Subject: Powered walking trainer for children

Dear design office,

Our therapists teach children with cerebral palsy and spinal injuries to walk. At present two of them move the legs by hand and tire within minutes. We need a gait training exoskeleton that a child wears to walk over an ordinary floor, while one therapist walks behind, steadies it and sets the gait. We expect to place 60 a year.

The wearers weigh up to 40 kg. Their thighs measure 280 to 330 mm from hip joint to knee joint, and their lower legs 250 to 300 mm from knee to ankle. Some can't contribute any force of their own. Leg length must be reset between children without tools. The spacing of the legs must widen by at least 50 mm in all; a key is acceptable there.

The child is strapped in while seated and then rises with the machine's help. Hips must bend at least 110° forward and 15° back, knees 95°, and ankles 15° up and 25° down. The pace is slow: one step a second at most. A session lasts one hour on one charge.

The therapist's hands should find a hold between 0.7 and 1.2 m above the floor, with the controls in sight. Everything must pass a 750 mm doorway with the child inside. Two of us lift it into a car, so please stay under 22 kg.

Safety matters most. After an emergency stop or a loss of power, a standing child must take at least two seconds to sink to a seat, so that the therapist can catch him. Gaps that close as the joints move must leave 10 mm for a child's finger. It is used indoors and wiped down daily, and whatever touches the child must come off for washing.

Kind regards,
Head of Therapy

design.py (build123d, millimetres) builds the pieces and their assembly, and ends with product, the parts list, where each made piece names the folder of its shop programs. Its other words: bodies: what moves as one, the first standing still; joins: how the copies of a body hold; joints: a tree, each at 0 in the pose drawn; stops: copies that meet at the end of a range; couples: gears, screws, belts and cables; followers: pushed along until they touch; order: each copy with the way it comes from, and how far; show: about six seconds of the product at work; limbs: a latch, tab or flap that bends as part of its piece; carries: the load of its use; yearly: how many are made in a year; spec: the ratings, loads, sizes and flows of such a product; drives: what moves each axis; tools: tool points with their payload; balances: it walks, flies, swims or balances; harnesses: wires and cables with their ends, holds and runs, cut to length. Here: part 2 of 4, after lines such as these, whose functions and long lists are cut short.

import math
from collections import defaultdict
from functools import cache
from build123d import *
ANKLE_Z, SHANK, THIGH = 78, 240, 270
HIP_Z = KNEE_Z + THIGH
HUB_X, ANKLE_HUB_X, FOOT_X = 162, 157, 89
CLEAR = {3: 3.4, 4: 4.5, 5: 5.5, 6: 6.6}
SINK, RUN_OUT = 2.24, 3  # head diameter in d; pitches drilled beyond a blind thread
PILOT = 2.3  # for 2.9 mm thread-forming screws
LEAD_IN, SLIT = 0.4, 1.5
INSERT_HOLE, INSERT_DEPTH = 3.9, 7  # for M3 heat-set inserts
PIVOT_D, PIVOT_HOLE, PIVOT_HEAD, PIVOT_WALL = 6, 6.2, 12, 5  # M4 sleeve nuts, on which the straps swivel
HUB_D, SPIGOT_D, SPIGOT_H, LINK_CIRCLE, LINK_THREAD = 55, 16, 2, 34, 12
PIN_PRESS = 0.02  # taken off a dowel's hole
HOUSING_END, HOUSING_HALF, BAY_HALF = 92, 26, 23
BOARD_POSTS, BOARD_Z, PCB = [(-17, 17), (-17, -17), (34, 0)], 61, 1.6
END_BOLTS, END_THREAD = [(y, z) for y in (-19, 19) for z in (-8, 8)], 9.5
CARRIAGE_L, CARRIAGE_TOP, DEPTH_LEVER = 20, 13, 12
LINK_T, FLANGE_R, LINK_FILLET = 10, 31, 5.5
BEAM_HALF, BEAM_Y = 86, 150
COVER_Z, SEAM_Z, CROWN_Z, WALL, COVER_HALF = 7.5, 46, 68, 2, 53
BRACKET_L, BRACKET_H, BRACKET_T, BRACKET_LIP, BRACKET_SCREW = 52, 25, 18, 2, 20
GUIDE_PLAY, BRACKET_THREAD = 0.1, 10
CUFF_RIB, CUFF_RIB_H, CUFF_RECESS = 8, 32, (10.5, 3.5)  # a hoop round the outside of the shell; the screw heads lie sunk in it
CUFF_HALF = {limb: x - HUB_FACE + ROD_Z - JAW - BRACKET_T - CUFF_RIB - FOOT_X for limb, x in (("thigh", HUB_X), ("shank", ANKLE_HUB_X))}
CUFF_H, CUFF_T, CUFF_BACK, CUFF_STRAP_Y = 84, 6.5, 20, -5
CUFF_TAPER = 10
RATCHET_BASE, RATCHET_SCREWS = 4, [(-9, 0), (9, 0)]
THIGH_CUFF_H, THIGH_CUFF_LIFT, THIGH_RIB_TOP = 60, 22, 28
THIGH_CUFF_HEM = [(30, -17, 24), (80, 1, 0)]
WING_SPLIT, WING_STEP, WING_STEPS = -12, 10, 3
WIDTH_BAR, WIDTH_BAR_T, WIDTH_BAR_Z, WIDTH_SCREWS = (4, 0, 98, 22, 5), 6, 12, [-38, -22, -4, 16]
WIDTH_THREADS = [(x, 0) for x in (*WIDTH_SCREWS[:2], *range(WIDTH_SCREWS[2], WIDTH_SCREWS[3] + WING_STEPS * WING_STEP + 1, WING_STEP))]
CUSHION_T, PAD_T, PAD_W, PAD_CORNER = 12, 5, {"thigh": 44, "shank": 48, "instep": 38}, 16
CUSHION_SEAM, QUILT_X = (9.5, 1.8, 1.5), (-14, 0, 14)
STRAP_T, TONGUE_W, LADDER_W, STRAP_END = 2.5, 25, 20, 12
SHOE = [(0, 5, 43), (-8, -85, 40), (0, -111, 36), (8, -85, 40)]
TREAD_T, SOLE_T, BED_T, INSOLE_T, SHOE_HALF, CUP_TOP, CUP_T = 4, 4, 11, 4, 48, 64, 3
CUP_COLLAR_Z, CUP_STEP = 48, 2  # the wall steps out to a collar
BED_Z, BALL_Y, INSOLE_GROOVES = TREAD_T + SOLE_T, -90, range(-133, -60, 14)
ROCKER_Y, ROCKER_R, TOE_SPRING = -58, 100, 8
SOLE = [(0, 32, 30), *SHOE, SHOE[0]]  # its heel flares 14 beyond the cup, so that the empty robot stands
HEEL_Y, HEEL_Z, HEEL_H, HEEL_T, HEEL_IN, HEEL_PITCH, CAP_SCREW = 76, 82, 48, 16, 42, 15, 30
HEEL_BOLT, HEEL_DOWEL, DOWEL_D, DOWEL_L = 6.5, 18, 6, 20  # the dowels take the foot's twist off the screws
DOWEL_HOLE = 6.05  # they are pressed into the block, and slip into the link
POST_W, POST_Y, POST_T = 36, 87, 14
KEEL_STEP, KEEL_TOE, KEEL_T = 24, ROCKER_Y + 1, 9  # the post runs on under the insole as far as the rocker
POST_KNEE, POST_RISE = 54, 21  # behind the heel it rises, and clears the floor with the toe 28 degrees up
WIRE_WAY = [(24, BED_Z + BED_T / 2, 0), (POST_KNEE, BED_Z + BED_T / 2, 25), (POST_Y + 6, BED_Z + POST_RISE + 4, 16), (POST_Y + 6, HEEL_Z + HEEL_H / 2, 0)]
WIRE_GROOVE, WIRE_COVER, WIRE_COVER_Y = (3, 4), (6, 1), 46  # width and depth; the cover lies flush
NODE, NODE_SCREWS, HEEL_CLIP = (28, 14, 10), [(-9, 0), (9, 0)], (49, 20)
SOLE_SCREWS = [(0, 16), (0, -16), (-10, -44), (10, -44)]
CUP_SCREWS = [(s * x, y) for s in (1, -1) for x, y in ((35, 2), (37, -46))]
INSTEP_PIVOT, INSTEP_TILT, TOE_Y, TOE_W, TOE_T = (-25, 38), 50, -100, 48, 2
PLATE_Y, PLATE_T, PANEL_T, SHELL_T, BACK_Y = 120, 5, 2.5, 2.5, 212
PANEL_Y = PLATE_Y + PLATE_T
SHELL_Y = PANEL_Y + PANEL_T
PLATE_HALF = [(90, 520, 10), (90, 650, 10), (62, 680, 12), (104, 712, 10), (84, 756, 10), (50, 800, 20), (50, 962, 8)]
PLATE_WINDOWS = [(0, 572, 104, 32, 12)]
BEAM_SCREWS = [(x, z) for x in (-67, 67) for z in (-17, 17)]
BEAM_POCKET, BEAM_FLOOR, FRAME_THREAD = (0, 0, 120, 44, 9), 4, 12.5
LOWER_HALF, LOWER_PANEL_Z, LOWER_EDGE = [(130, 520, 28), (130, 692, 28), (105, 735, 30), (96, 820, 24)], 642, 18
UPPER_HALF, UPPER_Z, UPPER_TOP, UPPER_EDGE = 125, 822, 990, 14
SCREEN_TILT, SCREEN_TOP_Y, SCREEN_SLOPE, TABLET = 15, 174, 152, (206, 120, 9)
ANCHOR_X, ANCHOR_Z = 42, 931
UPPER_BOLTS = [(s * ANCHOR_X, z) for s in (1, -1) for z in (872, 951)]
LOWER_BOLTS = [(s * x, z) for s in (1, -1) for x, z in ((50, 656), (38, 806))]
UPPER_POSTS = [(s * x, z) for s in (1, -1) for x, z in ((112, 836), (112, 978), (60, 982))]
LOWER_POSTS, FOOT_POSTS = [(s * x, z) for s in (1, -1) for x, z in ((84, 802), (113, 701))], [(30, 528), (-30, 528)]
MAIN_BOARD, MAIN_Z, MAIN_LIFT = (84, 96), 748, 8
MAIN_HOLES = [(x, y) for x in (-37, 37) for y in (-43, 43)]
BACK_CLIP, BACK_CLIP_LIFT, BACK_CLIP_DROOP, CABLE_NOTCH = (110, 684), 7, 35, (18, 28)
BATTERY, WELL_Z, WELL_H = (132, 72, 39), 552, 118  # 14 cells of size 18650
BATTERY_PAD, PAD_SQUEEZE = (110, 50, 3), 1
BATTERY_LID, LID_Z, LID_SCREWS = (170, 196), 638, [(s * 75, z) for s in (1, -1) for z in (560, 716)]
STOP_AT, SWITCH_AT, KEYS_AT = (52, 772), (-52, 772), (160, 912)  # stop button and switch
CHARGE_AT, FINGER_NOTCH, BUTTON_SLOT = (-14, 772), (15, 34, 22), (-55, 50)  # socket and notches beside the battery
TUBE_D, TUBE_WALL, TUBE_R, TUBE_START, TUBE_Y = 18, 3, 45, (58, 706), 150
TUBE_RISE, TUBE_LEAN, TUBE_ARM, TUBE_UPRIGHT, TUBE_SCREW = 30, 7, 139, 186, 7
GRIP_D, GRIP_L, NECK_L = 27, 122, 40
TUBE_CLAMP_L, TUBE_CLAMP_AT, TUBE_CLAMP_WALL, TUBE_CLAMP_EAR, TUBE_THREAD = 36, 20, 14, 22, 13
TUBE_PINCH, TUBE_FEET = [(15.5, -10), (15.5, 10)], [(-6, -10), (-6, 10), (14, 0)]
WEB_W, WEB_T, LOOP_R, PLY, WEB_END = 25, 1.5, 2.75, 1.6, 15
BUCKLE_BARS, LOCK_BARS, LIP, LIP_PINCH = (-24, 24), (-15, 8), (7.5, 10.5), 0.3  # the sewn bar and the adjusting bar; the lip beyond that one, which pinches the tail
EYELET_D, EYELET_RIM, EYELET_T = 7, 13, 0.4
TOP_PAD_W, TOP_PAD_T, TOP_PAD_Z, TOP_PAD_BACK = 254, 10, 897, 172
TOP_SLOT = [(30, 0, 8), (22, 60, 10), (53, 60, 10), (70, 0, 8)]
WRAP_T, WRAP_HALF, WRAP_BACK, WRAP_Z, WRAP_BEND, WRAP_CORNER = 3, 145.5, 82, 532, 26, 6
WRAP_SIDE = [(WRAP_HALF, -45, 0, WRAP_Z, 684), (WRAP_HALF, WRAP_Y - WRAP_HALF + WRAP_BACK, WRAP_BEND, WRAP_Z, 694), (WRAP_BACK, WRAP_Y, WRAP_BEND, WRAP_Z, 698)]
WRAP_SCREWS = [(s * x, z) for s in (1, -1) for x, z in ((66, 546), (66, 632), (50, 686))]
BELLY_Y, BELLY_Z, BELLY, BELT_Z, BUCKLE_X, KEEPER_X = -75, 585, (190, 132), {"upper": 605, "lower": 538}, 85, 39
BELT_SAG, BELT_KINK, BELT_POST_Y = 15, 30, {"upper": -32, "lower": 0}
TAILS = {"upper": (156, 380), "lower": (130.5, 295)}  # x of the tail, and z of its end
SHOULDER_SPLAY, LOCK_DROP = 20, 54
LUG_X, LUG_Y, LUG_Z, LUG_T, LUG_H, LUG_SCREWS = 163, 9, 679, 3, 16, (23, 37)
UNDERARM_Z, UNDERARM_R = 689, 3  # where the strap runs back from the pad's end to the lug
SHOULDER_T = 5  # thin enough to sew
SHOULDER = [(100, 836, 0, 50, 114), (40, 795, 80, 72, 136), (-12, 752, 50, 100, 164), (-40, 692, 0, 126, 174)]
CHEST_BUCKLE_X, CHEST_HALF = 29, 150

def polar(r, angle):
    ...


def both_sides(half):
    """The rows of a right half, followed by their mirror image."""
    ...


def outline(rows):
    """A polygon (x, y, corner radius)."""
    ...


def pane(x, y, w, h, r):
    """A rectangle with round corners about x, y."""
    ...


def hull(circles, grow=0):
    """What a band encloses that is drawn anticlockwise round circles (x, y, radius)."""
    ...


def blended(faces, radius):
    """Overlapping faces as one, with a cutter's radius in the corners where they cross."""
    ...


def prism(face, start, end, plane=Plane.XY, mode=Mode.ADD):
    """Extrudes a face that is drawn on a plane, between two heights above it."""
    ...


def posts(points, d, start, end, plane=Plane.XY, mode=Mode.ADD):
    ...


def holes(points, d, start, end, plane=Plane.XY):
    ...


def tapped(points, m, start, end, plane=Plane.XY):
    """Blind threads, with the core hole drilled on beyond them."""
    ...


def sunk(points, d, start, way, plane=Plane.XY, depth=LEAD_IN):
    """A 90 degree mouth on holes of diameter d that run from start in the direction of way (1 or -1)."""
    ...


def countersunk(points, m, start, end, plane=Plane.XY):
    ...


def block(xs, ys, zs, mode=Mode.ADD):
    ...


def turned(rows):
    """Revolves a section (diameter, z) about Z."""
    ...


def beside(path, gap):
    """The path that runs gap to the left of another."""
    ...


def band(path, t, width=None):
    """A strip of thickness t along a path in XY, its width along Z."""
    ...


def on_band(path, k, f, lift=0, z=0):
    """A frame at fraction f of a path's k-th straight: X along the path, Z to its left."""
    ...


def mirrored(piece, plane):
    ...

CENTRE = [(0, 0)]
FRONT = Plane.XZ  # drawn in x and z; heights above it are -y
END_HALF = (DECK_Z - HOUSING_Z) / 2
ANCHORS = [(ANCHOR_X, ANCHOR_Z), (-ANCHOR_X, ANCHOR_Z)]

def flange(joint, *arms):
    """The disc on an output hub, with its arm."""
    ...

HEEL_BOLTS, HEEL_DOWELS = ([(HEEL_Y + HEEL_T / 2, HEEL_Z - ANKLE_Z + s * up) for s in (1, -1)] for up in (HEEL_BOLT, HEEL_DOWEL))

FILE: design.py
@cache
def make_ankle_link(side=1):
    if side < 0:
        return mirrored(make_ankle_link(), Plane.XY)
    low, high, back = HEEL_Z - ANKLE_Z - HEEL_H / 2, HEEL_Z - ANKLE_Z + HEEL_H / 2, HEEL_Y + HEEL_T
    with BuildPart() as part:
        flange("ankle", outline([(0, -12, 0), (48, -12, 20), (66, low, 20), (back, low, 3), (back, high, 3), (56, high, 30), (0, 20, 0)]))
        holes(HEEL_DOWELS, DOWEL_HOLE, 0, -LINK_T)
        countersunk(HEEL_BOLTS, 5, 0, -LINK_T)
    return part.part


# ======== Feet

POST_BOLTS, CAP_SCREWS = [(0, -HEEL_PITCH), (0, HEEL_PITCH)], [(-CAP_SCREW, 0), (CAP_SCREW, 0)]
HEEL_OUT = ANKLE_HUB_X - LINK_T - FOOT_X
HEEL_TOP, HEEL_BACK, POST_BACK = HEEL_Z + HEEL_H / 2, HEEL_Y + HEEL_T, POST_Y + POST_T
CAP_BACK, CAP_SEAT, CAP_THREAD, DOWEL_DEPTH = POST_BACK + 6, HEEL_BACK + 10.5, 7, DOWEL_L - LINK_T + 1
HEEL_GROOVE = (0, 0, POST_W + 2 * GUIDE_PLAY, HEEL_H + 16, 7)
HEEL_END_BOLTS, HEEL_END_DOWELS = ([(s * up, HEEL_T / 2) for s in (1, -1)] for up in (HEEL_BOLT, HEEL_DOWEL))
HEEL_CLIPS = [(HEEL_CLIP[0], s * HEEL_CLIP[1]) for s in (1, -1)]  # the block is turned over for the other foot
NODE_Y, FILM_T, BED_TOP = POST_Y + POST_T / 2, 0.6, BED_Z + BED_T


def make_heel_block():
    """Reaches from the ankle link (+X) behind the heel; its groove takes the post of the shoe."""
    with BuildPart() as part:
        prism(outline([(-HEEL_IN, -HEEL_H / 2, 9), (HEEL_OUT, -HEEL_H / 2, 1), (HEEL_OUT, HEEL_H / 2, 1), (-HEEL_IN, HEEL_H / 2, 9)]), 0, HEEL_T)
        prism(pane(*HEEL_GROOVE), POST_Y - HEEL_Y, HEEL_T, mode=Mode.SUBTRACT)
        holes(POST_BOLTS, 6, 0, HEEL_T)
        holes(HEEL_END_DOWELS, DOWEL_D - PIN_PRESS, HEEL_OUT, HEEL_OUT - DOWEL_DEPTH, Plane.YZ)
        holes(HEEL_END_DOWELS, DOWEL_D - 0.3, HEEL_OUT, HEEL_OUT - DOWEL_DEPTH - 1, Plane.YZ)
        tapped(CAP_SCREWS + HEEL_CLIPS, 3, HEEL_T, HEEL_T - CAP_THREAD)
        tapped(HEEL_END_BOLTS, 5, HEEL_OUT, HEEL_OUT - LINK_THREAD, Plane.YZ)
    return part.part


def wire_track(width, start=WIRE_WAY[0][0]):
    path = [(start, *WIRE_WAY[0][1:]), *WIRE_WAY[1:]]
    return outline(beside(path, width / 2) + beside(path, -width / 2)[::-1])


WIRE_CUTS = [(*WIRE_GROOVE, WIRE_WAY[0][0]), (*WIRE_COVER, WIRE_COVER_Y)]


def make_heel_post():
    """The sole sensor's wires rise in a groove along its neutral line."""
    with BuildPart() as part:
        prism(outline([(KEEL_TOE, BED_Z, 1), (POST_KNEE, BED_Z, 25), (POST_BACK, BED_Z + POST_RISE, 20), (POST_BACK, HEEL_TOP, 1), (POST_Y, HEEL_TOP, 1),
                       (POST_Y, BED_Z + POST_RISE + 8, 12), (POST_KNEE - 1, BED_TOP, 18), (KEEL_STEP + 10, BED_TOP, 10), (KEEL_STEP + 2, BED_Z + KEEL_T, 15),
                       (KEEL_TOE, BED_Z + KEEL_T, 1)]), -POST_W / 2, POST_W / 2, Plane.YZ)
        for width, depth, start in WIRE_CUTS:
            prism(wire_track(width, start), POST_W / 2 - depth, POST_W / 2, Plane.YZ, Mode.SUBTRACT)
            holes([(start, WIRE_WAY[0][1])], width, POST_W / 2 - depth, POST_W / 2, Plane.YZ)
        holes(SOLE_SCREWS, 5, BED_Z, BED_Z + KEEL_T)
        holes([(x, HEEL_Z + z) for x, z in POST_BOLTS], CLEAR[6], -POST_Y, -POST_BACK, FRONT)
        tapped([(x, NODE_Y) for x, _ in NODE_SCREWS], 3, HEEL_TOP, HEEL_TOP - CAP_THREAD)
    return part.part


def make_wire_cover():
    with BuildPart() as part:
        prism(wire_track(WIRE_COVER[0] - 0.4, WIRE_COVER_Y), 0, WIRE_COVER[1])
    return part.part


def make_heel_cap():
    plan = lambda inset, low: outline(both_sides([(40 - inset, low, 0), (40 - inset, HEEL_TOP + 8 - inset / 2, 6), (24 - inset / 2, HEEL_TOP + 20 - inset, 10)]))
    with BuildPart() as part:
        prism(plan(0, HEEL_Z - 10), -CAP_BACK, -HEEL_Y, FRONT)
        fillet([e for face in part.faces().filter_by(Axis.Y) for e in face.edges() if e.center().Z > HEEL_Z], 3)
        prism(plan(WALL, HEEL_Z - 11), WALL - CAP_BACK, -HEEL_Y - WALL, FRONT, Mode.SUBTRACT)
        block((-50, 50), (0, HEEL_BACK), (0, HEEL_TOP), Mode.SUBTRACT)
        screws = [(x, HEEL_Z) for x, _ in CAP_SCREWS]
        posts(screws, 10, -HEEL_BACK, 1 - CAP_BACK, FRONT)
        holes(screws, 6.5, -CAP_SEAT, -CAP_BACK, FRONT)
        holes(screws, CLEAR[3], -HEEL_BACK, -CAP_BACK, FRONT)
        for wall in ((36, 50), (-50, -36)):  # cable slots
            prism(pane(HEEL_BACK + 2, HEEL_TOP - 23, 8, 60, 3), *wall, Plane.YZ, Mode.SUBTRACT)
    return part.part


def sole_plan(front=-200, back=200):
    """The flat outline of the sole between two values of y."""
    return (hull(SOLE) & pane(0, (front + back) / 2, 200, back - front, 0)).faces()[0]


def rocker_arc(z):
    """The length of the rocker's bend, z above the floor."""
    return (ROCKER_R - z) * math.radians(TOE_SPRING)


def rolled(z, share=1):
    """Takes the flat at height z round a share of the rocker's bend."""
    return Pos(0, ROCKER_Y, ROCKER_R) * Rot(-TOE_SPRING * share, 0, 0) * Pos(0, rocker_arc(z) * share - ROCKER_Y, -ROCKER_R)


def sole_layer(low, high, front=-200):
    middle = (low + high) / 2
    prism(sole_plan(ROCKER_Y), low, high)
    sections = []
    for share in (0, 0.5, 1):
        y = ROCKER_Y - rocker_arc(middle) * share
        width = sole_plan(y).edges().sort_by(Axis.Y)[0].length
        sections.append(rolled(middle, share) * (FRONT.offset(-y) * pane(0, middle, width, high - low, 0)))
    loft(sections)
    prism(sole_plan(front, y), low, high, Plane(rolled(middle)))


def make_sole_plate():
    with BuildPart() as part:
        sole_layer(TREAD_T, BED_Z, BALL_Y)
        countersunk(SOLE_SCREWS, 5, TREAD_T, BED_Z)
        countersunk(CUP_SCREWS, 3, TREAD_T, BED_Z)
    return part.part


def make_tread():
    with BuildPart() as part:
        sole_layer(0, TREAD_T)
    return part.part


def make_insole():
    with BuildPart() as part:
        extrude(hull(SHOE, -CUP_T - 0.5), INSOLE_T, taper=3)
        holes([(y, INSOLE_T + 3) for y in INSOLE_GROOVES], 9, -SHOE_HALF, SHOE_HALF, Plane.YZ)
    return part.part


def sensor_plan(grow=0):
    return blended([pane(0, 2, 36 + grow, 30 + grow, 12), pane(0, BALL_Y, 56 + grow, 36 + grow, 14), pane(0, -44, 12 + grow, 80, 0), pane(20, 2, 24 + grow, 4 + grow, 1)], 0.5)


def make_sole_sensor():
    with BuildPart() as part:  # film resistors under heel and ball
        prism(sensor_plan(), -FILM_T, 0)
        block((23, 29), (0, 4), (-4, -FILM_T))
    return part.part


def pivot_hole(spot, face):
    """For a strap's sleeve nut, whose flat head lies sunk on the wearer's side of the wall."""
    way = -math.copysign(1, face)
    holes([spot], PIVOT_HOLE, face, face + way * PIVOT_WALL, Plane.YZ)
    holes([spot], PIVOT_HEAD + 0.5, face + way * PIVOT_WALL, face + way * 2 * PIVOT_WALL, Plane.YZ)


def bed_recesses():
    """For the sensor film, and under it for the ends of the toe straps."""
    prism(sensor_plan(1), BED_TOP - FILM_T, BED_TOP, mode=Mode.SUBTRACT)
    for (_, width), side in zip(TOE_BANDS.values(), (-1, 1)):
        block((0, side * 60), (TOE_Y - width / 2 - 0.5, TOE_Y + width / 2 + 0.5), (BED_TOP - FILM_T - TOE_T, BED_TOP), Mode.SUBTRACT)


def make_heel_cup():
    bend = ROCKER_Y - (ROCKER_R - BED_Z) * math.tan(math.radians(TOE_SPRING / 2))
    nose = BED_Z + (bend - BALL_Y) * math.tan(math.radians(TOE_SPRING))
    with BuildPart() as part:
        prism(hull(SHOE), BED_Z, CUP_COLLAR_Z)
        prism(hull(SHOE, CUP_STEP), CUP_COLLAR_Z - CUP_T, CUP_TOP)
        prism(outline([(BALL_Y, nose, 0), (bend, BED_Z, ROCKER_R - BED_Z), (60, BED_Z, 0), (60, CUP_TOP, 0), (10, CUP_TOP, 60), (-38, 52, 14), (-52, BED_TOP, 0),
                       (BALL_Y, BED_TOP, 0)]), -60, 60, Plane.YZ, Mode.INTERSECT)
        posts([INSTEP_PIVOT], 20, -SHOE_HALF, SHOE_HALF, Plane.YZ)
        prism(hull(SHOE, -CUP_T), BED_TOP, CUP_TOP, mode=Mode.SUBTRACT)
        holes([SHOE[0][:2]], 2 * (SHOE[0][2] + CUP_STEP - CUP_T), CUP_COLLAR_Z, CUP_TOP)
        bed_recesses()
        for y, high in ((KEEL_TOE - 0.5, KEEL_T), (KEEL_STEP, BED_T)):
            block((-POST_W / 2 - 0.5, POST_W / 2 + 0.5), (y, 60), (BED_Z, BED_Z + high + 0.2), Mode.SUBTRACT)
        holes(CUP_SCREWS, INSERT_HOLE, BED_Z, BED_Z + INSERT_DEPTH)
        prism(outline([(22, -1, 0), (30, -1, 0), (30, 24, 8), (17, 38, 0), (17, KEEL_STEP, 0), (22, 18, 4)]), BED_TOP - 7, BED_TOP, mode=Mode.SUBTRACT)  # for the sensor's wires
        for s in (1, -1):
            pivot_hole(INSTEP_PIVOT, s * SHOE_HALF)
    return part.part


TOE_SEAT = rolled(TREAD_T / 2) * Pos(0, 0, TREAD_T)


def make_toe_pad():
    """A wedge of firm foam between tread and insole, about its face on the tread."""
    with BuildPart() as room:
        block((-60, 60), (-200, BALL_Y - 1), (0, BED_TOP))
        bed_recesses()
    with BuildPart() as part:
        extrude(hull(SHOE), BED_TOP, taper=3)
        add(TOE_SEAT.inverse() * room.part, mode=Mode.INTERSECT)
    return part.part


def make_sensor_node():
    with BuildPart() as part:
        prism(pane(0, 0, *NODE[:2], 2), 0, NODE[2])
        holes(NODE_SCREWS, CLEAR[3], 0, NODE[2])
    return part.part


TOE_LAP_Z = BED_TOP - FILM_T - TOE_T / 2
TOE_ARCH = both_sides([(1, TOE_LAP_Z, 0), (SHOE_HALF + TOE_T / 2, TOE_LAP_Z, 3.5), (SHOE_HALF + TOE_T / 2, 42, 18), (20, 54, 40)])
TOE_OVER = beside(TOE_ARCH, -TOE_T)
TOE_BANDS = {"Toe flap": ([(*tuple(on_band(TOE_ARCH, 2, 0.4).origin)[:2], 0), *TOE_ARCH[3:]], TOE_W),
             "Toe strap": ([*TOE_ARCH[:2], (TOE_ARCH[2][0], 44.2, 18), *TOE_OVER[3:5], (*tuple(on_band(TOE_OVER, 4, 0.6).origin)[:2], 0)], TOE_W - 10)}


def make_toe_band(name):
    """The strap closes on the flap by hook and loop tape. They overlap by 75, and let out to a shoe 50 high. Their ends are cemented in under the insole."""
    path, width = TOE_BANDS[name]
    with BuildPart() as part:
        band(path, TOE_T, width)
    return part.part


# ======== Cuffs and ratchet straps, for the left leg: X outboard, Y backward

def cuff_path(limb):
    side, back = CUFF_HALF[limb] - CUFF_T / 2, CUFF_HALF[limb] - CUFF_T
    bend = back - side + CUFF_BACK
    return [(side, -44, 0), (side, bend, 10), (CUFF_BACK, back, 10), (-CUFF_BACK, back, 10), (-side, bend, 10), (-side, -16, 0)]


CUFF_SCREWS = [(-DEPTH_LEVER + s * BRACKET_SCREW, 0) for s in (1, -1)]


@cache
def make_cuff_shell(limb):
    half, path, thigh = CUFF_HALF[limb], cuff_path(limb), limb == "thigh"
    seat = half + CUFF_RIB
    nose = lambda s: [(-44, s * 14, 8), (-20, s * 17, 16)]
    edge = lambda z: [(10, z, 24), (80, z - math.copysign(CUFF_TAPER, z), 0)]
    top, hem = (edge(THIGH_CUFF_LIFT + THIGH_CUFF_H / 2), THIGH_CUFF_HEM) if thigh else (edge(CUFF_H / 2), edge(-CUFF_H / 2))
    rib = beside(path, -CUFF_T / 2 - CUFF_RIB)
    if thigh:  # the rib runs on flat under the width bar
        rib[3] = (WIDTH_SCREWS[0] - 12, rib[3][1], 6)
    with BuildPart() as part:
        band(path, CUFF_T, 2 * CUFF_H)
        prism(outline(path + rib[::-1]), -CUFF_RIB_H / 2, THIGH_RIB_TOP if thigh else CUFF_RIB_H / 2)
        prism(outline(nose(1) + top + (nose(-1) + hem)[::-1]), -half, 80, Plane.YZ, Mode.INTERSECT)
        block((seat - STRAP_T, seat), (-50, CUFF_SCREWS[1][0] + STRAP_END + 0.5), (-LADDER_W / 2 - 0.3, LADDER_W / 2 + 0.3), Mode.SUBTRACT)
        holes(CUFF_SCREWS, CLEAR[5], 0, seat, Plane.YZ)
        holes(CUFF_SCREWS, CUFF_RECESS[0], 0, half - CUFF_T + CUFF_RECESS[1], Plane.YZ)
        holes([(-DEPTH_LEVER, 0)], 8, seat - 2, seat, Plane.YZ)  # clears the lever's stud
        holes(CUFF_SCREWS[:1], 8, -half, 0, Plane.YZ)  # for the driver
        pivot_hole((CUFF_STRAP_Y, 0), -half)
    return part.part


THIGH_CUFF_BACK = cuff_path("thigh")[2][1] + CUFF_T / 2 + CUFF_RIB
WIDTH_SCREW_Y = THIGH_CUFF_BACK - 11.5


@cache
def make_thigh_cuff(wing, side=1):
    """The thigh's shell is parted behind the leg into the shell proper and its inner wing."""
    if side < 0:
        return mirrored(make_thigh_cuff(wing), Plane.XY)
    (x, _, length, high, r), screws = WIDTH_BAR, [(x, WIDTH_BAR_Z) for x in WIDTH_SCREWS]
    with BuildPart() as part:
        add(make_cuff_shell("thigh"))
        prism(pane(x, WIDTH_BAR_Z, length + 0.6, high + 0.6, r), -THIGH_CUFF_BACK, WIDTH_BAR_T - THIGH_CUFF_BACK, FRONT, Mode.SUBTRACT)
        holes(screws, CLEAR[5], -THIGH_CUFF_BACK, 0, FRONT)
        holes(screws, CUFF_RECESS[0], -WIDTH_SCREW_Y, 0, FRONT)
        split(bisect_by=Plane.YZ.offset(WING_SPLIT - 0.5 * wing), keep=Keep.BOTTOM if wing else Keep.TOP)
    return part.part


def make_width_bar():
    with BuildPart() as part:
        prism(pane(*WIDTH_BAR), 0, WIDTH_BAR_T)
        holes(WIDTH_THREADS, 5, 0, WIDTH_BAR_T)
    return part.part


def make_cushion(rows, t=CUSHION_T):
    """Cloth-faced foam, pressed with a flat back and a round edge."""
    with BuildPart() as part:
        extrude(outline(rows), t, taper=3)
        fillet(part.edges().group_by(Axis.Z)[-1], 0.7 * t)
    return part.part


def cuff_cushions(kind, high):
    h = high / 2
    return {f"{kind} cushion": both_sides([(14.5, -h, 10), (14.5, h, 10)]), f"{kind} side cushion": [(-18, -h, 10), (20, 4 - h, 24), (20, h - 4, 24), (-18, h, 10)]}


CUSHIONS = {**cuff_cushions("Cuff", CUFF_H), **cuff_cushions("Thigh", THIGH_CUFF_H),
            "Wrap cushion": both_sides([(34, -79, 14), (35, 0, 400), (34, 79, 14)]),
            "Hip cushion": both_sides([(43, -73, 20), (42, 73, 10)]),
            "Back cushion": both_sides([(55, 0, 70), (94, 48, 30), (62, 104, 14)]),
            "Belly pad": both_sides([(BELLY[0] / 2 - 12, -BELLY[1] / 2, 16), (BELLY[0] / 2 + 8, 0, 90), (BELLY[0] / 2 - 12, BELLY[1] / 2, 16)])}


def make_belly_pad():
    """Its flat front has the seam of a bound edge, and is quilted between the keepers."""
    rows, (inset, width, depth) = CUSHIONS["Belly pad"], CUSHION_SEAM
    with BuildPart() as part:
        add(make_cushion(rows))
        for z, edge, way, mode in ((0, inset / 2, 1, Mode.SUBTRACT), (depth, inset / 2 + width, -1, Mode.ADD)):
            with BuildSketch(Plane.XY.offset(z)):
                add(outline(rows))
                offset(amount=-edge)
            extrude(amount=way * depth, taper=25, mode=mode)
        extrude([pane(x, 0, width + 0.7, BELLY[1] - 2 * inset, 0) for x in QUILT_X], depth, taper=25, mode=Mode.SUBTRACT)
    return part.part


def make_back_cushion():
    """The seam of its bound edge is pressed in."""
    rows, (inset, width, depth) = CUSHIONS["Back cushion"], CUSHION_SEAM
    with BuildPart() as part:
        add(make_cushion(rows))
        for z, edge, way, mode in ((CUSHION_T, inset, -1, Mode.SUBTRACT), (CUSHION_T - depth, inset + width, 1, Mode.ADD)):
            with BuildSketch(Plane.XY.offset(z)):
                add(outline(rows))
                offset(amount=-edge)
            extrude(amount=way * depth, taper=25, mode=mode)
    return part.part


def strap_screw(place):
    """Where the tongue and the ladder strap are screwed on: y of each, and x of the ladder strap's middle."""
    return (0, 0, SHOE_HALF + STRAP_T / 2) if place == "instep" else (CUFF_STRAP_Y, CUFF_SCREWS[1][0], CUFF_HALF[place] + CUFF_RIB - STRAP_T / 2)


def strap_path(place):
    """The ratchet's tongue, from its pivot on the inner side round the front."""
    x, y = -CUFF_HALF.get(place, SHOE_HALF) - STRAP_T / 2, strap_screw(place)[0] + STRAP_END
    return [(x, y, 0), *{"thigh": [(x, -22, 14), (-8, -78, 20), (26, -78, 0)], "shank": [(x, -44, 30), (-26, -72, 16), (26, -72, 0)],
                         "instep": [(x, -14, 10), (-76, -30, 14), (-68, -60, 16), (28, -60, 0)]}[place]]


def pad_path(place):
    """The pad lies inside the tongue, ahead of the shell."""
    path = beside(strap_path(place), (STRAP_T + PAD_T) / 2)
    k, f = {"thigh": (1, 0.1), "shank": (1, 0.33), "instep": (3, 0.14)}[place]
    return [(*tuple(on_band(path, k, f).origin)[:2], 0), *path[k + 1:]]


def ratchet_seat(place):
    return on_band(strap_path(place)[::-1], *{"thigh": (1, 0.42), "shank": (0, 0.45), "instep": (0, 0.5)}[place], STRAP_T / 2)


def make_tongue(place):
    """It carries the ratchet's pull to the pivot."""
    with BuildPart() as part:
        band(strap_path(place), STRAP_T, TONGUE_W)
        holes([(strap_screw(place)[0], 0)], PIVOT_HOLE, -80, 0, Plane.YZ)
        holes(RATCHET_SCREWS, CLEAR[4], -STRAP_T, 0, ratchet_seat(place))
        if place == "thigh":  # a second seat lets the strap out by 50 for the wide settings
            holes(RATCHET_SCREWS, CLEAR[4], -STRAP_T, 0, on_band(strap_path(place)[::-1], 0, 0.42, STRAP_T / 2))
    return part.part


def make_padded_strap(place):
    """Held under the tongue by hook and loop tape, over the heads of the ratchet's screws."""
    path = pad_path(place)
    corners = [Vector(*row[:2], s * PAD_W[place] / 2) for row in (path[0], path[-1]) for s in (1, -1)]
    with BuildPart() as part:
        band(path, PAD_T, PAD_W[place])
        fillet([part.edges().sort_by_distance(p)[0] for p in corners], PAD_CORNER)
    return part.part


def make_ladder_strap(place):
    _, y, x = strap_screw(place)
    over = beside(strap_path(place)[::-1], STRAP_T + RATCHET_BASE)
    front = over[0][1]
    path = [(x, y + STRAP_END, 0), (x, front + 20, 16), (x - 18, front, 16)]
    path += [over[1], (*tuple(on_band(over, 1, 0.9).origin)[:2], 0)] if place == "thigh" else [(-70 if place == "instep" else -46, front, 0)]
    with BuildPart() as part:  # drawn at one setting of the ratchet
        band(path, STRAP_T, LADDER_W)
        for k in range(2, len(path) - 1):
            with Locations(on_band(path, k, 0.5, STRAP_T / 2 + 0.4)):
                with GridLocations(3.5, 0, int((math.dist(path[k][:2], path[k + 1][:2]) - 20) / 3.5), 1):
                    Box(1.8, LADDER_W - 3, 0.8)
        holes([(y, 0)], PIVOT_HOLE if place == "instep" else CLEAR[5], 0, 80, Plane.YZ)
    return part.part


def make_ratchet():
    with BuildPart() as part:
        prism(outline([(-18, 0, 0), (18, 0, 0), (18, 10.5, 3), (4, 15.5, 6), (-18, 11.5, 3)]), -13, 13, FRONT)
        block((-20, 20), (-10.5, 10.5), (RATCHET_BASE, 20), Mode.SUBTRACT)
        prism(outline([(-2, 8.5, 2), (8, 8.5, 2), (22, 15.5, 1), (21, 18.5, 1), (0, 15.5, 3)]), -10.5, 10.5, FRONT)
        prism(outline([(-16, 8.5, 1), (-6, 7.7, 1), (-6, 11.5, 1), (-20, 15.5, 1)]), -10.5, 10.5, FRONT)
        posts([(4, 11.5), (-10, 10)], 3, -14, 14, FRONT)
        holes(RATCHET_SCREWS, 4, 0, RATCHET_BASE)
    return part.part


# ======== Back unit, drawn where it stands

def tube_frame(side):
    """On the axis of a handle tube, in the middle of its clamp: X backward, Y up, Z along the tube."""
    c, s = polar(1, TUBE_RISE)
    return Plane((side * (TUBE_START[0] + TUBE_CLAMP_AT * c), TUBE_Y, TUBE_START[1] + TUBE_CLAMP_AT * s), x_dir=(0, 1, 0), z_dir=(c, 0, side * s))


TUBE_FOOT = PANEL_Y - TUBE_Y
FRAME_SCREWS = [(x, HIP_Z + z) for x, z in BEAM_SCREWS]
FRAME_SCREWS += [tuple(tube_frame(s).from_local_coords((0, y, z)))[::2] for s in (1, -1) for y, z in TUBE_FEET]
BEAM_T = BEAM_Y + END_HALF - PANEL_Y
BEAM_BOLTS = [(y, BEAM_Y - PANEL_Y + z) for y, z in END_BOLTS]


def make_back_plate():
    """Lies flat; its top face looks at the wearer."""
    with BuildPart() as part:
        prism(outline(both_sides(PLATE_HALF)), 0, PLATE_T)
        for window in PLATE_WINDOWS:
            prism(pane(*window), 0, PLATE_T, mode=Mode.SUBTRACT)
        countersunk(FRAME_SCREWS, 5, PLATE_T, 0)
        countersunk(LOWER_BOLTS, 4, PLATE_T, 0)
        holes(UPPER_BOLTS, CLEAR[4], 0, PLATE_T)
        holes(WRAP_SCREWS, 4, 0, PLATE_T)
        holes(ANCHORS, 6, 0, PLATE_T)
        holes(FOOT_POSTS, CLEAR[3], 0, PLATE_T)
    return part.part


def make_pelvic_beam():
    with BuildPart() as part:
        prism(pane(0, 0, 2 * BEAM_HALF, 2 * HOUSING_HALF, 1), 0, BEAM_T)
        prism(pane(*BEAM_POCKET), 0, BEAM_T - BEAM_FLOOR, mode=Mode.SUBTRACT)
        tapped(BEAM_SCREWS, 5, 0, FRAME_THREAD)
        for s in (1, -1):
            tapped(BEAM_BOLTS, 5, s * BEAM_HALF, s * (BEAM_HALF - END_THREAD), Plane.YZ)
    return part.part


TUBE_CLAMP = [(TUBE_FOOT, -TUBE_CLAMP_WALL, 1), (TUBE_CLAMP_WALL, -TUBE_CLAMP_WALL, TUBE_CLAMP_WALL), (TUBE_CLAMP_WALL, TUBE_CLAMP_EAR, 1), (TUBE_FOOT, TUBE_CLAMP_EAR, 1)]


def make_handle_clamp():
    with BuildPart() as part:
        prism(outline(TUBE_CLAMP), -TUBE_CLAMP_L / 2, TUBE_CLAMP_L / 2)
        holes(CENTRE, TUBE_D, -TUBE_CLAMP_L / 2, TUBE_CLAMP_L / 2)
        sunk(CENTRE, TUBE_D, TUBE_CLAMP_L / 2, -1)
        block((-SLIT / 2, SLIT / 2), (0, TUBE_CLAMP_EAR), (-TUBE_CLAMP_L, TUBE_CLAMP_L), Mode.SUBTRACT)
        holes(TUBE_PINCH, CLEAR[5], 0, TUBE_CLAMP_WALL, Plane.YZ)
        tapped(TUBE_PINCH, 5, 0, -TUBE_THREAD, Plane.YZ)
        tapped(TUBE_FEET, 5, TUBE_FOOT, TUBE_FOOT + FRAME_THREAD, Plane.YZ)
    return part.part


TUBE_KNEE = Vector(*polar(TUBE_ARM, TUBE_RISE))
TUBE_UP = Vector(*polar(1, 90 - TUBE_LEAN))
TUBE_END = TUBE_KNEE + TUBE_UP * TUBE_UPRIGHT


def make_handle_tube():
    with BuildPart() as part:
        with BuildLine() as path:
            FilletPolyline((0, 0), TUBE_KNEE, TUBE_END, radius=TUBE_R)
        with BuildSketch(Plane((0, 0, 0), z_dir=TUBE_KNEE)):
            Circle(TUBE_D / 2)
            Circle(TUBE_D / 2 - TUBE_WALL, mode=Mode.SUBTRACT)
        sweep(path=path.line)
        holes([tuple(TUBE_END - TUBE_UP * TUBE_SCREW)[:2]], 3, -TUBE_D, TUBE_D)
    return part.part


HEAD_D, HEAD_L, HEAD_EAR, HEAD_SEAT = 33, 50, (-16, -28), 11.8
BUTTON_FACE = Plane((0, 0, 18), x_dir=(1, 0, 0), z_dir=(0, *polar(1, 12))).offset(22)

def make_handle_head():
    """Its origin is the end of the tube; the thumb button looks backward."""
    with BuildPart() as part:
        posts(CENTRE, HEAD_D, -HEAD_L, 0, BUTTON_FACE)
        fillet(part.edges().filter_by(GeomType.CIRCLE).sort_by(Axis.Y)[0], 12)
        fillet(part.edges().filter_by(GeomType.CIRCLE).sort_by(Axis.Y)[-1], 5)
        posts(CENTRE, GRIP_D, -NECK_L, 16)
        prism(pane(-14, HEAD_EAR[1] + 2, 14, 26, 4), -6, 6, Plane.YZ)
        holes(CENTRE, TUBE_D + 0.3, -NECK_L, 0)
        holes(CENTRE, TUBE_D - 2 * TUBE_WALL, 0, 18)
        holes(CENTRE, 16.3, -34, 0, BUTTON_FACE)
        block((-1, 1), (-25, 0), (-NECK_L, -13), Mode.SUBTRACT)
        holes([HEAD_EAR], CLEAR[3], -7, 7, Plane.YZ)
        for s in (1, -1):
            holes([HEAD_EAR], 7, s * 6, s * 15, Plane.YZ)
        holes([(0, -TUBE_SCREW)], CLEAR[3], 0, 20, FRONT)
        holes([(0, -TUBE_SCREW)], 6.6, HEAD_SEAT, 20, FRONT)
    return part.part


def make_thumb_button():
    with BuildPart() as part:
        turned([(0, -14), (16, -14), (16, 0), (19, 0), (18, 1.5), (14, 1.5), (13, 3), (0, 3.5)])
    return part.part


@cache
def lower_body(inset):
    with BuildPart() as part:
        with BuildSketch(FRONT.offset(-SHELL_Y)):
            add(outline(both_sides(LOWER_HALF)))
            if inset:
                offset(amount=-inset)
        extrude(amount=SHELL_Y - BACK_Y + inset)
        fillet(part.edges().group_by(Axis.Y)[-1], LOWER_EDGE - inset)
    return part.part


WELL_Y = BACK_Y - BATTERY[2] - BATTERY_PAD[2] + PAD_SQUEEZE


def cable_notch(side):
    prism(pane(SHELL_Y, LOWER_PANEL_Z, *(2 * size for size in CABLE_NOTCH), 8), side * 120, side * 140, Plane.YZ, Mode.SUBTRACT)


def make_lower_shell():
    well, pack = (0, WELL_Z + WELL_H / 2), (0, WELL_Z + BATTERY[1] / 2)
    span, high, deep = BATTERY[0] + 2 * FINGER_NOTCH[0], *FINGER_NOTCH[1:]
    with BuildPart() as bosses:
        posts(LOWER_POSTS + FOOT_POSTS, 8, -SHELL_Y, -BACK_Y, FRONT)
        add(lower_body(1), mode=Mode.INTERSECT)
    with BuildPart() as part:
        add(lower_body(0))
        add(lower_body(SHELL_T), mode=Mode.SUBTRACT)
        add(bosses.part)
        posts(FOOT_POSTS, 8, -PANEL_Y, -SHELL_Y, FRONT)
        posts(LID_SCREWS, 9, 8 - BACK_Y, 1 - BACK_Y, FRONT)
        prism(pane(*well, BATTERY[0] + 5, WELL_H + 4, 4), WALL - WELL_Y, 1 - BACK_Y, FRONT)
        prism(pane(*pack, span + 2 * WALL, high + 2 * WALL, 10), deep + WALL - BACK_Y, 1 - BACK_Y, FRONT)
        prism(pane(*pack, span, high, 8), deep - BACK_Y, -BACK_Y, FRONT, Mode.SUBTRACT)
        prism(pane(*well, BATTERY[0] + 1, WELL_H, 2), -WELL_Y, -BACK_Y, FRONT, Mode.SUBTRACT)
        block((-20, 20), (WELL_Y - 5, WELL_Y + 26), (WELL_Z + WELL_H - 24, WELL_Z + WELL_H + 5), Mode.SUBTRACT)  # battery lead
        for s in (1, -1):
            block((s * 50, s * (BATTERY[0] / 2 + 1)), (WELL_Y, BACK_Y), (WELL_Z + BATTERY[1] + 0.5, WELL_Z + BATTERY[1] + 3))
            prism(pane(PANEL_Y, 560, 2 * (BEAM_T + 3), 2 * (LOWER_PANEL_Z - 560), 6), s * (BEAM_HALF + 8), s * 140, Plane.YZ, Mode.SUBTRACT)
            prism(pane(-20, 0, TUBE_D + 42, TUBE_D + 2, TUBE_D / 2 + 1), s * 19, s * 70, tube_frame(s), Mode.SUBTRACT)
            cable_notch(s)
        prism(pane(0, SHELL_Y, 50, 70, 6), 810, 830, mode=Mode.SUBTRACT)  # wires to the upper housing
        holes(LOWER_POSTS + FOOT_POSTS, PILOT, -PANEL_Y, -SHELL_Y - 10, FRONT)
        holes(LID_SCREWS, INSERT_HOLE, -BACK_Y, INSERT_DEPTH - BACK_Y, FRONT)
        holes([STOP_AT], 16.3, -BACK_Y, 5 - BACK_Y, FRONT)
        holes([CHARGE_AT], 8.3, -BACK_Y, 5 - BACK_Y, FRONT)
        holes([SWITCH_AT], 20.3, -BACK_Y, 5 - BACK_Y, FRONT)
    return part.part


MAIN_POSTS = [(x, MAIN_Z + z) for x, z in MAIN_HOLES]


def make_lower_panel():
    with BuildPart() as part:
        prism(outline(both_sides(LOWER_HALF)), -PANEL_Y, -SHELL_Y, FRONT)
        block((-140, 140), (0, BACK_Y), (500, LOWER_PANEL_Z), Mode.SUBTRACT)
        for s in (1, -1):
            prism(pane(TUBE_FOOT, (TUBE_CLAMP_EAR - TUBE_CLAMP_WALL) / 2, 20, TUBE_CLAMP_EAR + TUBE_CLAMP_WALL + 1, 0),
                  -TUBE_CLAMP_L / 2 - 0.5, TUBE_CLAMP_L / 2 + 0.5, tube_frame(s), Mode.SUBTRACT)
            cable_notch(s)
        posts(MAIN_POSTS, 7, -SHELL_Y, -SHELL_Y - MAIN_LIFT, FRONT)
        posts(both_sides([BACK_CLIP]), 9, -SHELL_Y, -SHELL_Y - BACK_CLIP_LIFT, FRONT)
        holes(MAIN_POSTS + both_sides([BACK_CLIP]), PILOT, -PANEL_Y - 1, -BACK_Y, FRONT)
        holes(LOWER_BOLTS, CLEAR[4], -PANEL_Y, -SHELL_Y, FRONT)
        holes(LOWER_POSTS, 3.2, -PANEL_Y, -SHELL_Y, FRONT)
    return part.part


def make_battery_lid():
    with BuildPart() as part:
        prism(pane(0, LID_Z, *BATTERY_LID, 20), 0, WALL)
        holes(LID_SCREWS, CLEAR[3], 0, WALL)
    return part.part


SCREEN_DOWN = Vector(0, *polar(1, SCREEN_TILT - 90))
SCREEN_FOOT = Vector(0, SCREEN_TOP_Y, UPPER_TOP) + SCREEN_DOWN * SCREEN_SLOPE
SCREEN = Plane(SCREEN_FOOT - SCREEN_DOWN * (SCREEN_SLOPE / 2), x_dir=(-1, 0, 0), z_dir=(0, *polar(1, SCREEN_TILT)))
KEYS = Plane((-UPPER_HALF, *KEYS_AT), x_dir=SCREEN_DOWN, z_dir=(-1, 0, 0))


@cache
def upper_body(inset):
    edge = UPPER_EDGE + 2
    with BuildPart() as part:
        with BuildSketch(Plane.YZ):
            add(outline([(90, UPPER_Z, edge), (186, UPPER_Z, edge), (SCREEN_FOOT.Y, SCREEN_FOOT.Z, edge), (SCREEN_TOP_Y, UPPER_TOP, edge), (90, UPPER_TOP, edge)]))
            if inset:
                offset(amount=-inset)
        extrude(amount=UPPER_HALF - inset, both=True)
        fillet(part.faces().filter_by(Axis.X).edges(), UPPER_EDGE - inset)
        split(bisect_by=FRONT.offset(-SHELL_Y), keep=Keep.BOTTOM)
    return part.part


def make_upper_shell():
    w, h, t = TABLET
    with BuildPart() as bosses:
        posts(UPPER_POSTS, 8, -SHELL_Y, -BACK_Y, FRONT)
        add(upper_body(1), mode=Mode.INTERSECT)
    with BuildPart() as part:
        add(upper_body(0))
        add(upper_body(SHELL_T), mode=Mode.SUBTRACT)
        add(bosses.part)
        prism(pane(0, 0, w + 5, h + 5, 10), -t - WALL, -1, SCREEN)
        prism(pane(BUTTON_SLOT[0], h / 2, BUTTON_SLOT[1] + 4, 18, 4), -t - WALL, -1.5, SCREEN)
        prism(pane(BUTTON_SLOT[0], h / 2, BUTTON_SLOT[1], 14, 3), 2 - t, 1, SCREEN, Mode.SUBTRACT)  # for the buttons on the screen's edge
        prism(pane(0, 0, w + 1, h + 1, 8), -t, 1, SCREEN, Mode.SUBTRACT)
        prism(pane(0, 0, w - 24, h - 24, 8), -t - WALL, 0, SCREEN, Mode.SUBTRACT)
        prism(pane(0, 0, 79, 21, 6), -1, 0, KEYS, Mode.SUBTRACT)
        prism(pane(22, 0, 16, 10, 2), -SHELL_T, 0, KEYS, Mode.SUBTRACT)
        prism(pane(0, SHELL_Y, 50, 70, 6), 810, 830, mode=Mode.SUBTRACT)
        holes(UPPER_POSTS, PILOT, -SHELL_Y, -SHELL_Y - 10, FRONT)
    return part.part


def make_upper_panel():
    with BuildPart() as part:
        prism(pane(0, (UPPER_Z + UPPER_TOP) / 2, 2 * UPPER_HALF, UPPER_TOP - UPPER_Z, UPPER_EDGE), 0, PANEL_T)
        holes(UPPER_BOLTS, CLEAR[4], 0, PANEL_T)
        holes(ANCHORS, CLEAR[6], 0, PANEL_T)
        holes(UPPER_POSTS, 3.2, 0, PANEL_T)
    return part.part


def make_touch_screen():
    w, h, t = TABLET
    with BuildPart() as part:
        prism(pane(0, 0, w, h, 8), -t, 0)
        prism(pane(0, 0, 172, 108, 1), -0.3, 0, mode=Mode.SUBTRACT)
    return part.part


def make_key_strip():
    with BuildPart() as part:
        prism(pane(0, 0, 78, 20, 6), -1, 0.5)
        posts([(x, 0) for x in (-27, -9, 9, 27)], 11, 0.5, 1.3)
    return part.part


def make_battery():
    with BuildPart() as part:
        prism(pane(0, 0, *BATTERY[:2], 4), 0, BATTERY[2])
    return part.part


def make_battery_pad():
    with BuildPart() as part:
        prism(pane(0, 0, *BATTERY_PAD[:2], 6), 0, BATTERY_PAD[2])
    return part.part


def make_charge_socket():
    with BuildPart() as part:  # for a 5.5 x 2.1 barrel plug
        turned([(0, -15), (7.5, -15), (7.5, -8), (8, -8), (8, 0), (11, 0), (10.5, 2), (5.7, 2), (5.7, -8), (2, -8), (2, 0), (0, 0)])
    return part.part


def make_main_board():
    with BuildPart() as part:
        prism(pane(0, 0, *MAIN_BOARD, 3), 0, PCB)
        holes(MAIN_HOLES, 3.2, 0, PCB)
    return part.part


def make_stop_button():
    with BuildPart() as part:
        turned([(0, -28), (15, -28), (15, -12), (16, -12), (16, 0), (22, 0), (22, 4), (14, 4), (14, 11), (29, 11), (29, 17), (22, 20), (0, 21)])
    return part.part


def make_main_switch():
    with BuildPart() as part:
        turned([(0, -20), (19, -20), (19, -10), (20, -10), (20, 0), (23, 0), (22, 2), (0, 2)])
        prism(outline([(-7, 2, 0), (7, 2, 0), (7, 6, 1), (-7, 3, 0)]), -5, 5, Plane.YZ)
    return part.part


# ======== Pads and harness

class Strap:
    """Webbing that is laid from one end, straight by straight and fold by fold. Its frame runs along the middle: X ahead, Z out of its face."""

    def __init__(self, frame):
        self.start, self.frame, self.flat = frame, frame, Plane.XY
        self.sections, self.flat_cuts, self.folds, self.eyes = [], [], [], []
        self.cut()

    def section(self, frame, skew):
        across = (frame.y_dir + frame.x_dir * math.tan(math.radians(skew))) * (WEB_W / 2)
        return [frame.origin + across * a + frame.z_dir * (b * WEB_T / 2) for a, b in ((-1, -1), (1, -1), (1, 1), (-1, 1))]

    def cut(self, skew=0):
        self.sections.append([self.section(self.frame, skew)])
        self.flat_cuts.append(self.section(self.flat, skew)[:2])
        return self

    def run(self, length, turn=0):
        self.frame, self.flat = (Plane(f.location * Pos(length, 0, 0) * Rot(0, 0, turn)) for f in (self.frame, self.flat))
        return self

    def until(self, plane, short=0):
        return self.run(((plane.origin - self.frame.origin).dot(plane.z_dir)) / self.frame.x_dir.dot(plane.z_dir) - short)

    def swerve(self, angle):
        """Webbing yields in its own plane; here it is a mitre"""
        return self.cut(-angle / 2).run(0, angle)

    def fold(self, angle, radius=LOOP_R, skew=0):
        """Toward Z, about a line that is turned by skew from Y toward X."""
        f, (c, s), arc = self.frame, polar(1, skew), radius * math.radians(abs(angle))
        line, arm, steps = Axis((0, 0, 0), f.y_dir * c + f.x_dir * s), f.z_dir * math.copysign(radius, angle), 4 + int(abs(angle) / 45)
        turn = lambda v, k: v.rotate(line, -angle * k / steps)
        frames = [Plane(f.origin + arm - turn(arm, k) + line.direction * (arc * s / c * k / steps), turn(f.x_dir, k), turn(f.z_dir, k)) for k in range(steps + 1)]
        self.sections.append([self.section(frame, skew) for frame in frames])
        self.folds.append((self.section(self.run(arc / c / 2).flat, skew)[:2], angle, radius))
        self.run(arc / c / 2).frame = frames[-1]
        return self

    def onto(self, plane, radius):
        """Runs on to a plane, and folds into it with its face along the plane's Z."""
        f = self.frame
        line = f.z_dir.cross(plane.z_dir).normalized()
        line *= math.copysign(1, line.dot(f.y_dir))
        angle, skew = math.atan2(-line.cross(f.z_dir).dot(plane.z_dir), f.z_dir.dot(plane.z_dir)), math.asin(line.dot(f.x_dir))
        return self.until(plane, radius * math.tan(abs(angle) / 2) / math.cos(skew)).fold(math.degrees(angle), radius, math.degrees(skew))

    def joggle(self, way):
        """Steps between the top of a bar and the second ply."""
        c, s = polar(1, 55)
        return self.fold(55 * way).run((2 * LOOP_R * c - PLY) / s).fold(-55 * way)

    def round_bar(self):
        """From under a bar round it, and back down onto itself."""
        return self.fold(180).run(PLY).joggle(1)

    def from_bar(self):
        """The same way backward."""
        return self.joggle(-1).run(PLY).fold(180)

    def eye(self):
        self.eyes.append((self.frame, self.flat.origin))
        return self


BAR_RETURN = -Strap(Plane.XY).round_bar().frame.origin.X


def sewn_end(buckle, bar, way, overlap):
    """Starts a strap on its own back, to be taken round a buckle's bar; it then leaves along X in the direction of way."""
    start = Plane((bar + way * (BAR_RETURN + overlap), 0, WEB_T / 2 + PLY), (-way, 0, 0), (0, 0, -1))
    return Strap(Plane(buckle.location * start.location))


def across(buckle, x):
    return Plane(buckle.from_local_coords((x, 0, 0)), z_dir=buckle.x_dir)


WRAP = both_sides(WRAP_SIDE)
TOP_PAD = [(PLATE_Y - TOP_PAD_T / 2, TOP_PAD_Z, 0), (PLATE_Y - TOP_PAD_T / 2, UPPER_TOP + 2 + TOP_PAD_T / 2, 15), (TOP_PAD_BACK, UPPER_TOP + 2 + TOP_PAD_T / 2, 0)]
TOP_PAD_CORNER = 14
OVER_PAD = beside(SHOULDER, -(SHOULDER_T + WEB_T) / 2)
BELT_X = WRAP_HALF + WRAP_T / 2 + EYELET_T + WEB_T / 2
LUG = [(WRAP_HALF + (WRAP_T + LUG_T) / 2, LUG_SCREWS[1] + 7, 0), (WRAP_HALF + (WRAP_T + LUG_T) / 2, LUG_Y + LUG_T / 2, 1.5 * LUG_T), (LUG_X + LUG_H / 2, LUG_Y + LUG_T / 2, 0)]
CHEST_BUCKLE = Plane((CHEST_BUCKLE_X, 0, 0), (-1, 0, 0), (0, 1, 0))
WASHER_T = {"Anchor washer": 1, "Washer M4": 0.8}
BARRELS = {"Sleeve nut": WRAP_T + WEB_T + 2 * EYELET_T, "Long sleeve nut": PIVOT_WALL + STRAP_T}


def belt_buckle(side, z):
    c, s = polar(1, BELT_SAG)
    return Plane((side * BUCKLE_X, BELLY_Y, z + (BUCKLE_X - BELT_KINK) * s / c), (side * c, 0, s), (0, -1, 0))


def belly_strap():
    left, right, bar, overlap = belt_buckle(1, 0), belt_buckle(-1, 0), BUCKLE_BARS[0], 21
    strap = sewn_end(left, bar, -1, overlap).run(overlap).from_bar()
    for x in (BELT_KINK, -BELT_KINK):
        strap.until(Plane.YZ.offset(x)).swerve(-BELT_SAG)
    return strap.until(across(right, bar)).round_bar().run(overlap).cut()


def belt_strap(side, level):
    """From its post on the wrap round the buckle's adjusting bar; the spare length hangs down as the tail."""
    buckle, (x, end) = belt_buckle(side, BELT_Z[level]), TAILS[level]
    front = buckle.offset(WEB_T / 2)
    post = Strap(front).onto(Plane((side * BELT_X, 0, 0), z_dir=(side, 0, 0)), 12).until(FRONT.offset(-BELT_POST_Y[level])).run(WEB_END, 180).frame
    strap = Strap(post).run(WEB_END).eye().onto(front, 12).until(across(buckle, BUCKLE_BARS[1])).round_bar()
    skew = side * (90 - BELT_SAG) / 2
    drift = Strap(strap.frame).fold(-180, skew=skew).frame.origin.X - strap.frame.origin.X
    return strap.until(Plane.YZ.offset(side * x - drift)).fold(-180, skew=skew).until(Plane.XY.offset(end)).cut()


def chest_strap(side, spare):
    strap = Strap(Plane((side * CHEST_HALF, WEB_T / 2, 0), (-side, 0, 0), CHEST_BUCKLE.z_dir))
    return strap.until(across(CHEST_BUCKLE, BUCKLE_BARS[side < 0])).round_bar().run(spare).cut()


def shoulder_lock(side):
    down, out = polar(1, SHOULDER_SPLAY)
    way = Vector(side * out, 0, -down)
    return Plane(Vector(side * ANCHOR_X, PLATE_Y - EYELET_T, ANCHOR_Z) + way * LOCK_DROP, way, (0, -1, 0))


def anchor_strap():
    """Doubled round the ladder lock's bar and bar-tacked, with an eyelet through both plies."""
    reach = LOCK_DROP + LOCK_BARS[0]
    strap = sewn_end(Plane.XY, LOCK_BARS[0], -1, reach - BAR_RETURN + WEB_END - 1)
    return strap.run(WEB_END - 1).eye().run(reach - BAR_RETURN).from_bar().run(reach).eye().run(WEB_END - 1).cut()


def shoulder_strap(side):
    """From its lug on the wrap forward, over the pad and round the ladder lock's adjusting bar. The left tail hangs, the right one lies on the pad."""
    lock, lug = shoulder_lock(side), FRONT.offset(EYELET_T + WEB_T / 2 - LUG_Y)
    faces = [lock.offset(WEB_T / 2), *(Plane(Plane.YZ.location * on_band(OVER_PAD, k, 0).location * Rot(180, 0, 0)) for k in range(3))]
    radii, underarm = [5, OVER_PAD[1][2], OVER_PAD[2][2]], Plane((0, 0, UNDERARM_Z), z_dir=(0, 0, -1))
    down = Strap(faces[0])
    for face, radius in zip(faces[1:], radii):
        down.onto(face, radius)
    kink = down.until(Plane.XY.offset(SHOULDER[3][1] + 14)).frame
    lean = math.degrees(math.atan2(LUG_X - abs(kink.origin.X), kink.origin.Z - LUG_Z + LUG_Y - kink.origin.Y + 2 * UNDERARM_R))
    turn = side * (lean - SHOULDER_SPLAY)
    eye = down.swerve(turn).onto(underarm, UNDERARM_R).onto(lug, UNDERARM_R).until(Plane.XY.offset(LUG_Z)).run(WEB_END, 180).frame
    strap = Strap(eye).run(WEB_END).eye().onto(underarm, UNDERARM_R).onto(faces[3], UNDERARM_R).until(Plane.XY.offset(kink.origin.Z)).swerve(-turn)
    for k in (2, 1, 0):
        strap.onto(faces[k], radii[k])
    strap.until(across(lock, LOCK_BARS[1])).round_bar()
    ply = lambda k: Plane(faces[k].offset(PLY).location * Rot(180, 0, 0))
    strap.onto(ply(1), radii[0] - PLY)
    if side > 0:
        return strap.run(14).swerve(52).run(42).swerve(-32).onto(Plane((0, 56, 0), z_dir=(0, 1, 0)), 8).until(Plane.XY.offset(620)).cut()
    return strap.onto(ply(2), radii[1] + PLY).run(42).cut()


WEBBING = {"Belly strap": belly_strap(), "Anchor strap": anchor_strap(), "Long chest strap": chest_strap(-1, 100), "Short chest strap": chest_strap(1, 38),
           "Belly keeper": Strap(Plane((4 - BELLY[1] / 2, WEB_T / 2, 0), (1, 0, 0), (0, 1, 0))).run(BELLY[1] - 8).cut(),
           **{f"{hand} shoulder strap": shoulder_strap(side) for side, hand in ((1, "Left"), (-1, "Right"))},
           **{f"{hand} {level} belt strap": belt_strap(side, level) for side, hand in ((1, "Left"), (-1, "Right")) for level in BELT_Z}}
BELT_POSTS = [tuple(WEBBING[f"Left {level} belt strap"].eyes[0][0].origin)[1:] for level in BELT_Z]
LUG_HOLES = [(y, LUG_Z) for y in LUG_SCREWS]
LUG_EYE = WEBBING["Left shoulder strap"].eyes[0][0].origin.X


def make_webbing(name):
    strap = WEBBING[name]
    stops = [[Face(Wire.make_polygon(corners)) for corners in fold] for fold in strap.sections]
    with BuildPart() as part:
        for before, fold in zip(stops, stops[1:]):
            loft([before[-1], fold[0]], ruled=True)
            if len(fold) > 1:
                loft(fold)
        for frame, _ in strap.eyes:
            holes(CENTRE, EYELET_D, -PLY / 2, PLY / 2, frame)
    return part.part


def make_strap_lug():
    with BuildPart() as part:
        band(LUG, LUG_T, LUG_H)
        holes([(y, 0) for y in LUG_SCREWS], 4, WRAP_HALF, LUG_X, Plane.YZ)
        holes([(LUG_EYE, 0)], PIVOT_HOLE, -LUG_Y, -LUG_Y - LUG_T, FRONT)
    return part.part


def make_shoulder_pad():
    with BuildPart() as part:
        band(SHOULDER, SHOULDER_T)
    return part.part


def make_trunk_wrap():
    with BuildPart() as part:
        band(WRAP, WRAP_T)
        fillet(part.edges().filter_by(Axis.X).group_by(Axis.Y)[0], WRAP_CORNER)
        holes(WRAP_SCREWS, CLEAR[4], -PLATE_Y, WRAP_T - PLATE_Y, FRONT)
        holes(BELT_POSTS, PIVOT_HOLE, -HUB_X, HUB_X, Plane.YZ)
        holes(LUG_HOLES, CLEAR[4], -HUB_X, HUB_X, Plane.YZ)
    return part.part


def top_pad_edge(length):
    """The pad laid flat, from its lower edge at y = 0, with a slot for each shoulder strap."""
    return both_sides([*TOP_SLOT, (TOP_PAD_W / 2, 0, TOP_PAD_CORNER), (TOP_PAD_W / 2, length, TOP_PAD_CORNER)])


def make_top_pad():
    with BuildPart() as part:
        band(TOP_PAD, TOP_PAD_T, TOP_PAD_W)
        prism(outline([(TOP_PAD_Z + y, x, r) for x, y, r in top_pad_edge(200)]), 0, BACK_Y, Plane.YZ, Mode.INTERSECT)
        prism(pane(TOP_PAD_BACK - 100, 0, 200, TOP_PAD_W, TOP_PAD_CORNER), -TOP_PAD_Z, -UPPER_TOP - 50, FRONT, Mode.INTERSECT)
    return part.part


def adjuster(bars, width):
    """A frame for 25 mm webbing, with two bars and the lip."""
    start, end = bars[0] - 3, bars[1] + LIP[1]
    prism(pane((start + end) / 2, 0, end - start, width, 2), 0, 7)
    block((start, end), (-13, 13), (0, PLY + WEB_T - LIP_PINCH), Mode.SUBTRACT)
    block((start, bars[1] + LIP[0]), (-13, 13), (0, 7), Mode.SUBTRACT)
    posts([(x, WEB_T / 2 + LOOP_R) for x in bars], 2 * LOOP_R - WEB_T, -14, 14, FRONT)


def make_buckle():
    """A side-release buckle, drawn closed."""
    with BuildPart() as part:
        adjuster(BUCKLE_BARS, 33)
        block((-17, 17), (-14, 14), (0, 7))
        prism(pane(0, 0, 32, 26, 4), 7, 9)
        for s in (1, -1):
            prism(pane(-2, s * 16, 16, 8, 3), 0, 9, mode=Mode.SUBTRACT)
        block((10, 11), (-20, 20), (6, 9), Mode.SUBTRACT)
    return part.part


def make_ladder_lock():
    with BuildPart() as part:
        adjuster(LOCK_BARS, 31)
    return part.part


def make_eyelet(grip):
    """Drawn as set; the webbing lies on z = 0."""
    with BuildPart() as part:
        turned([(PIVOT_HOLE, -EYELET_T), (EYELET_RIM, -EYELET_T), (EYELET_RIM, 0), (EYELET_D, 0), (EYELET_D, grip), (EYELET_RIM, grip),
                (EYELET_RIM, grip + EYELET_T), (PIVOT_HOLE, grip + EYELET_T)])
    return part.part


# ======== Standard parts

HEADS = {"ISO4762": {3: (5.5, 3), 4: (7, 4), 5: (8.5, 5), 6: (10, 6)}, "ISO7380": {3: (5.7, 1.65), 4: (7.6, 2.2), 5: (9.5, 2.75), 6: (10.5, 3.3), 8: (14, 4.4)},
         "TAPPING": {2.9: (5.5, 2.4)}}


def make_screw(name):
    kind, size = name.split()
    d, length = map(float, size.lstrip("M").split("x"))
    if kind == "ISO10642":
        head = [(d, (1 - SINK) * d / 2), (SINK * d, 0)]
    elif kind == "ISO4026":
        head = [(d, 0)]
    else:
        across, high = HEADS[kind][d]
        head = [(d, 0), (across, 0), *([(across, high)] if kind == "ISO4762" else [(across, 0.2 * high), (0.8 * across, 0.65 * high), (0.5 * across, high)])]
    top = head[-1][1]
    with BuildPart() as part:
        turned([(0, -length), (0.8 * d, -length), (d, 0.1 * d - length), *head, (0, top)])
        with BuildSketch(Plane.XY.offset(top)):
            RegularPolygon(0.3 * d, 6, major_radius=kind == "ISO4026")
        extrude(amount=-0.35 * d, mode=Mode.SUBTRACT)
    return part.part


def make_nut(d, flats, high):
    with BuildPart() as part:
        with BuildSketch():
            RegularPolygon(flats / 2, 6, major_radius=False)
            Circle(d / 2, mode=Mode.SUBTRACT)
        extrude(amount=high)
    return part.part


def make_lock_nut():
    with BuildPart() as part:
        add(make_nut(3, 5.5, 2.4))
        turned([(3, 2.4), (5.2, 2.4), (4.4, 4), (3, 4)])
    return part.part


def make_sleeve_nut(length):
    with BuildPart() as part:
        turned([(4, -length), (PIVOT_D, -length), (PIVOT_D, 0), (PIVOT_HEAD, 0), (PIVOT_HEAD - 1, 1), (4, 1)])
    return part.part


def make_insert():
    with BuildPart() as part:
        turned([(3, 0), (4, 0), (4, -5), (3, -5)])
    return part.part
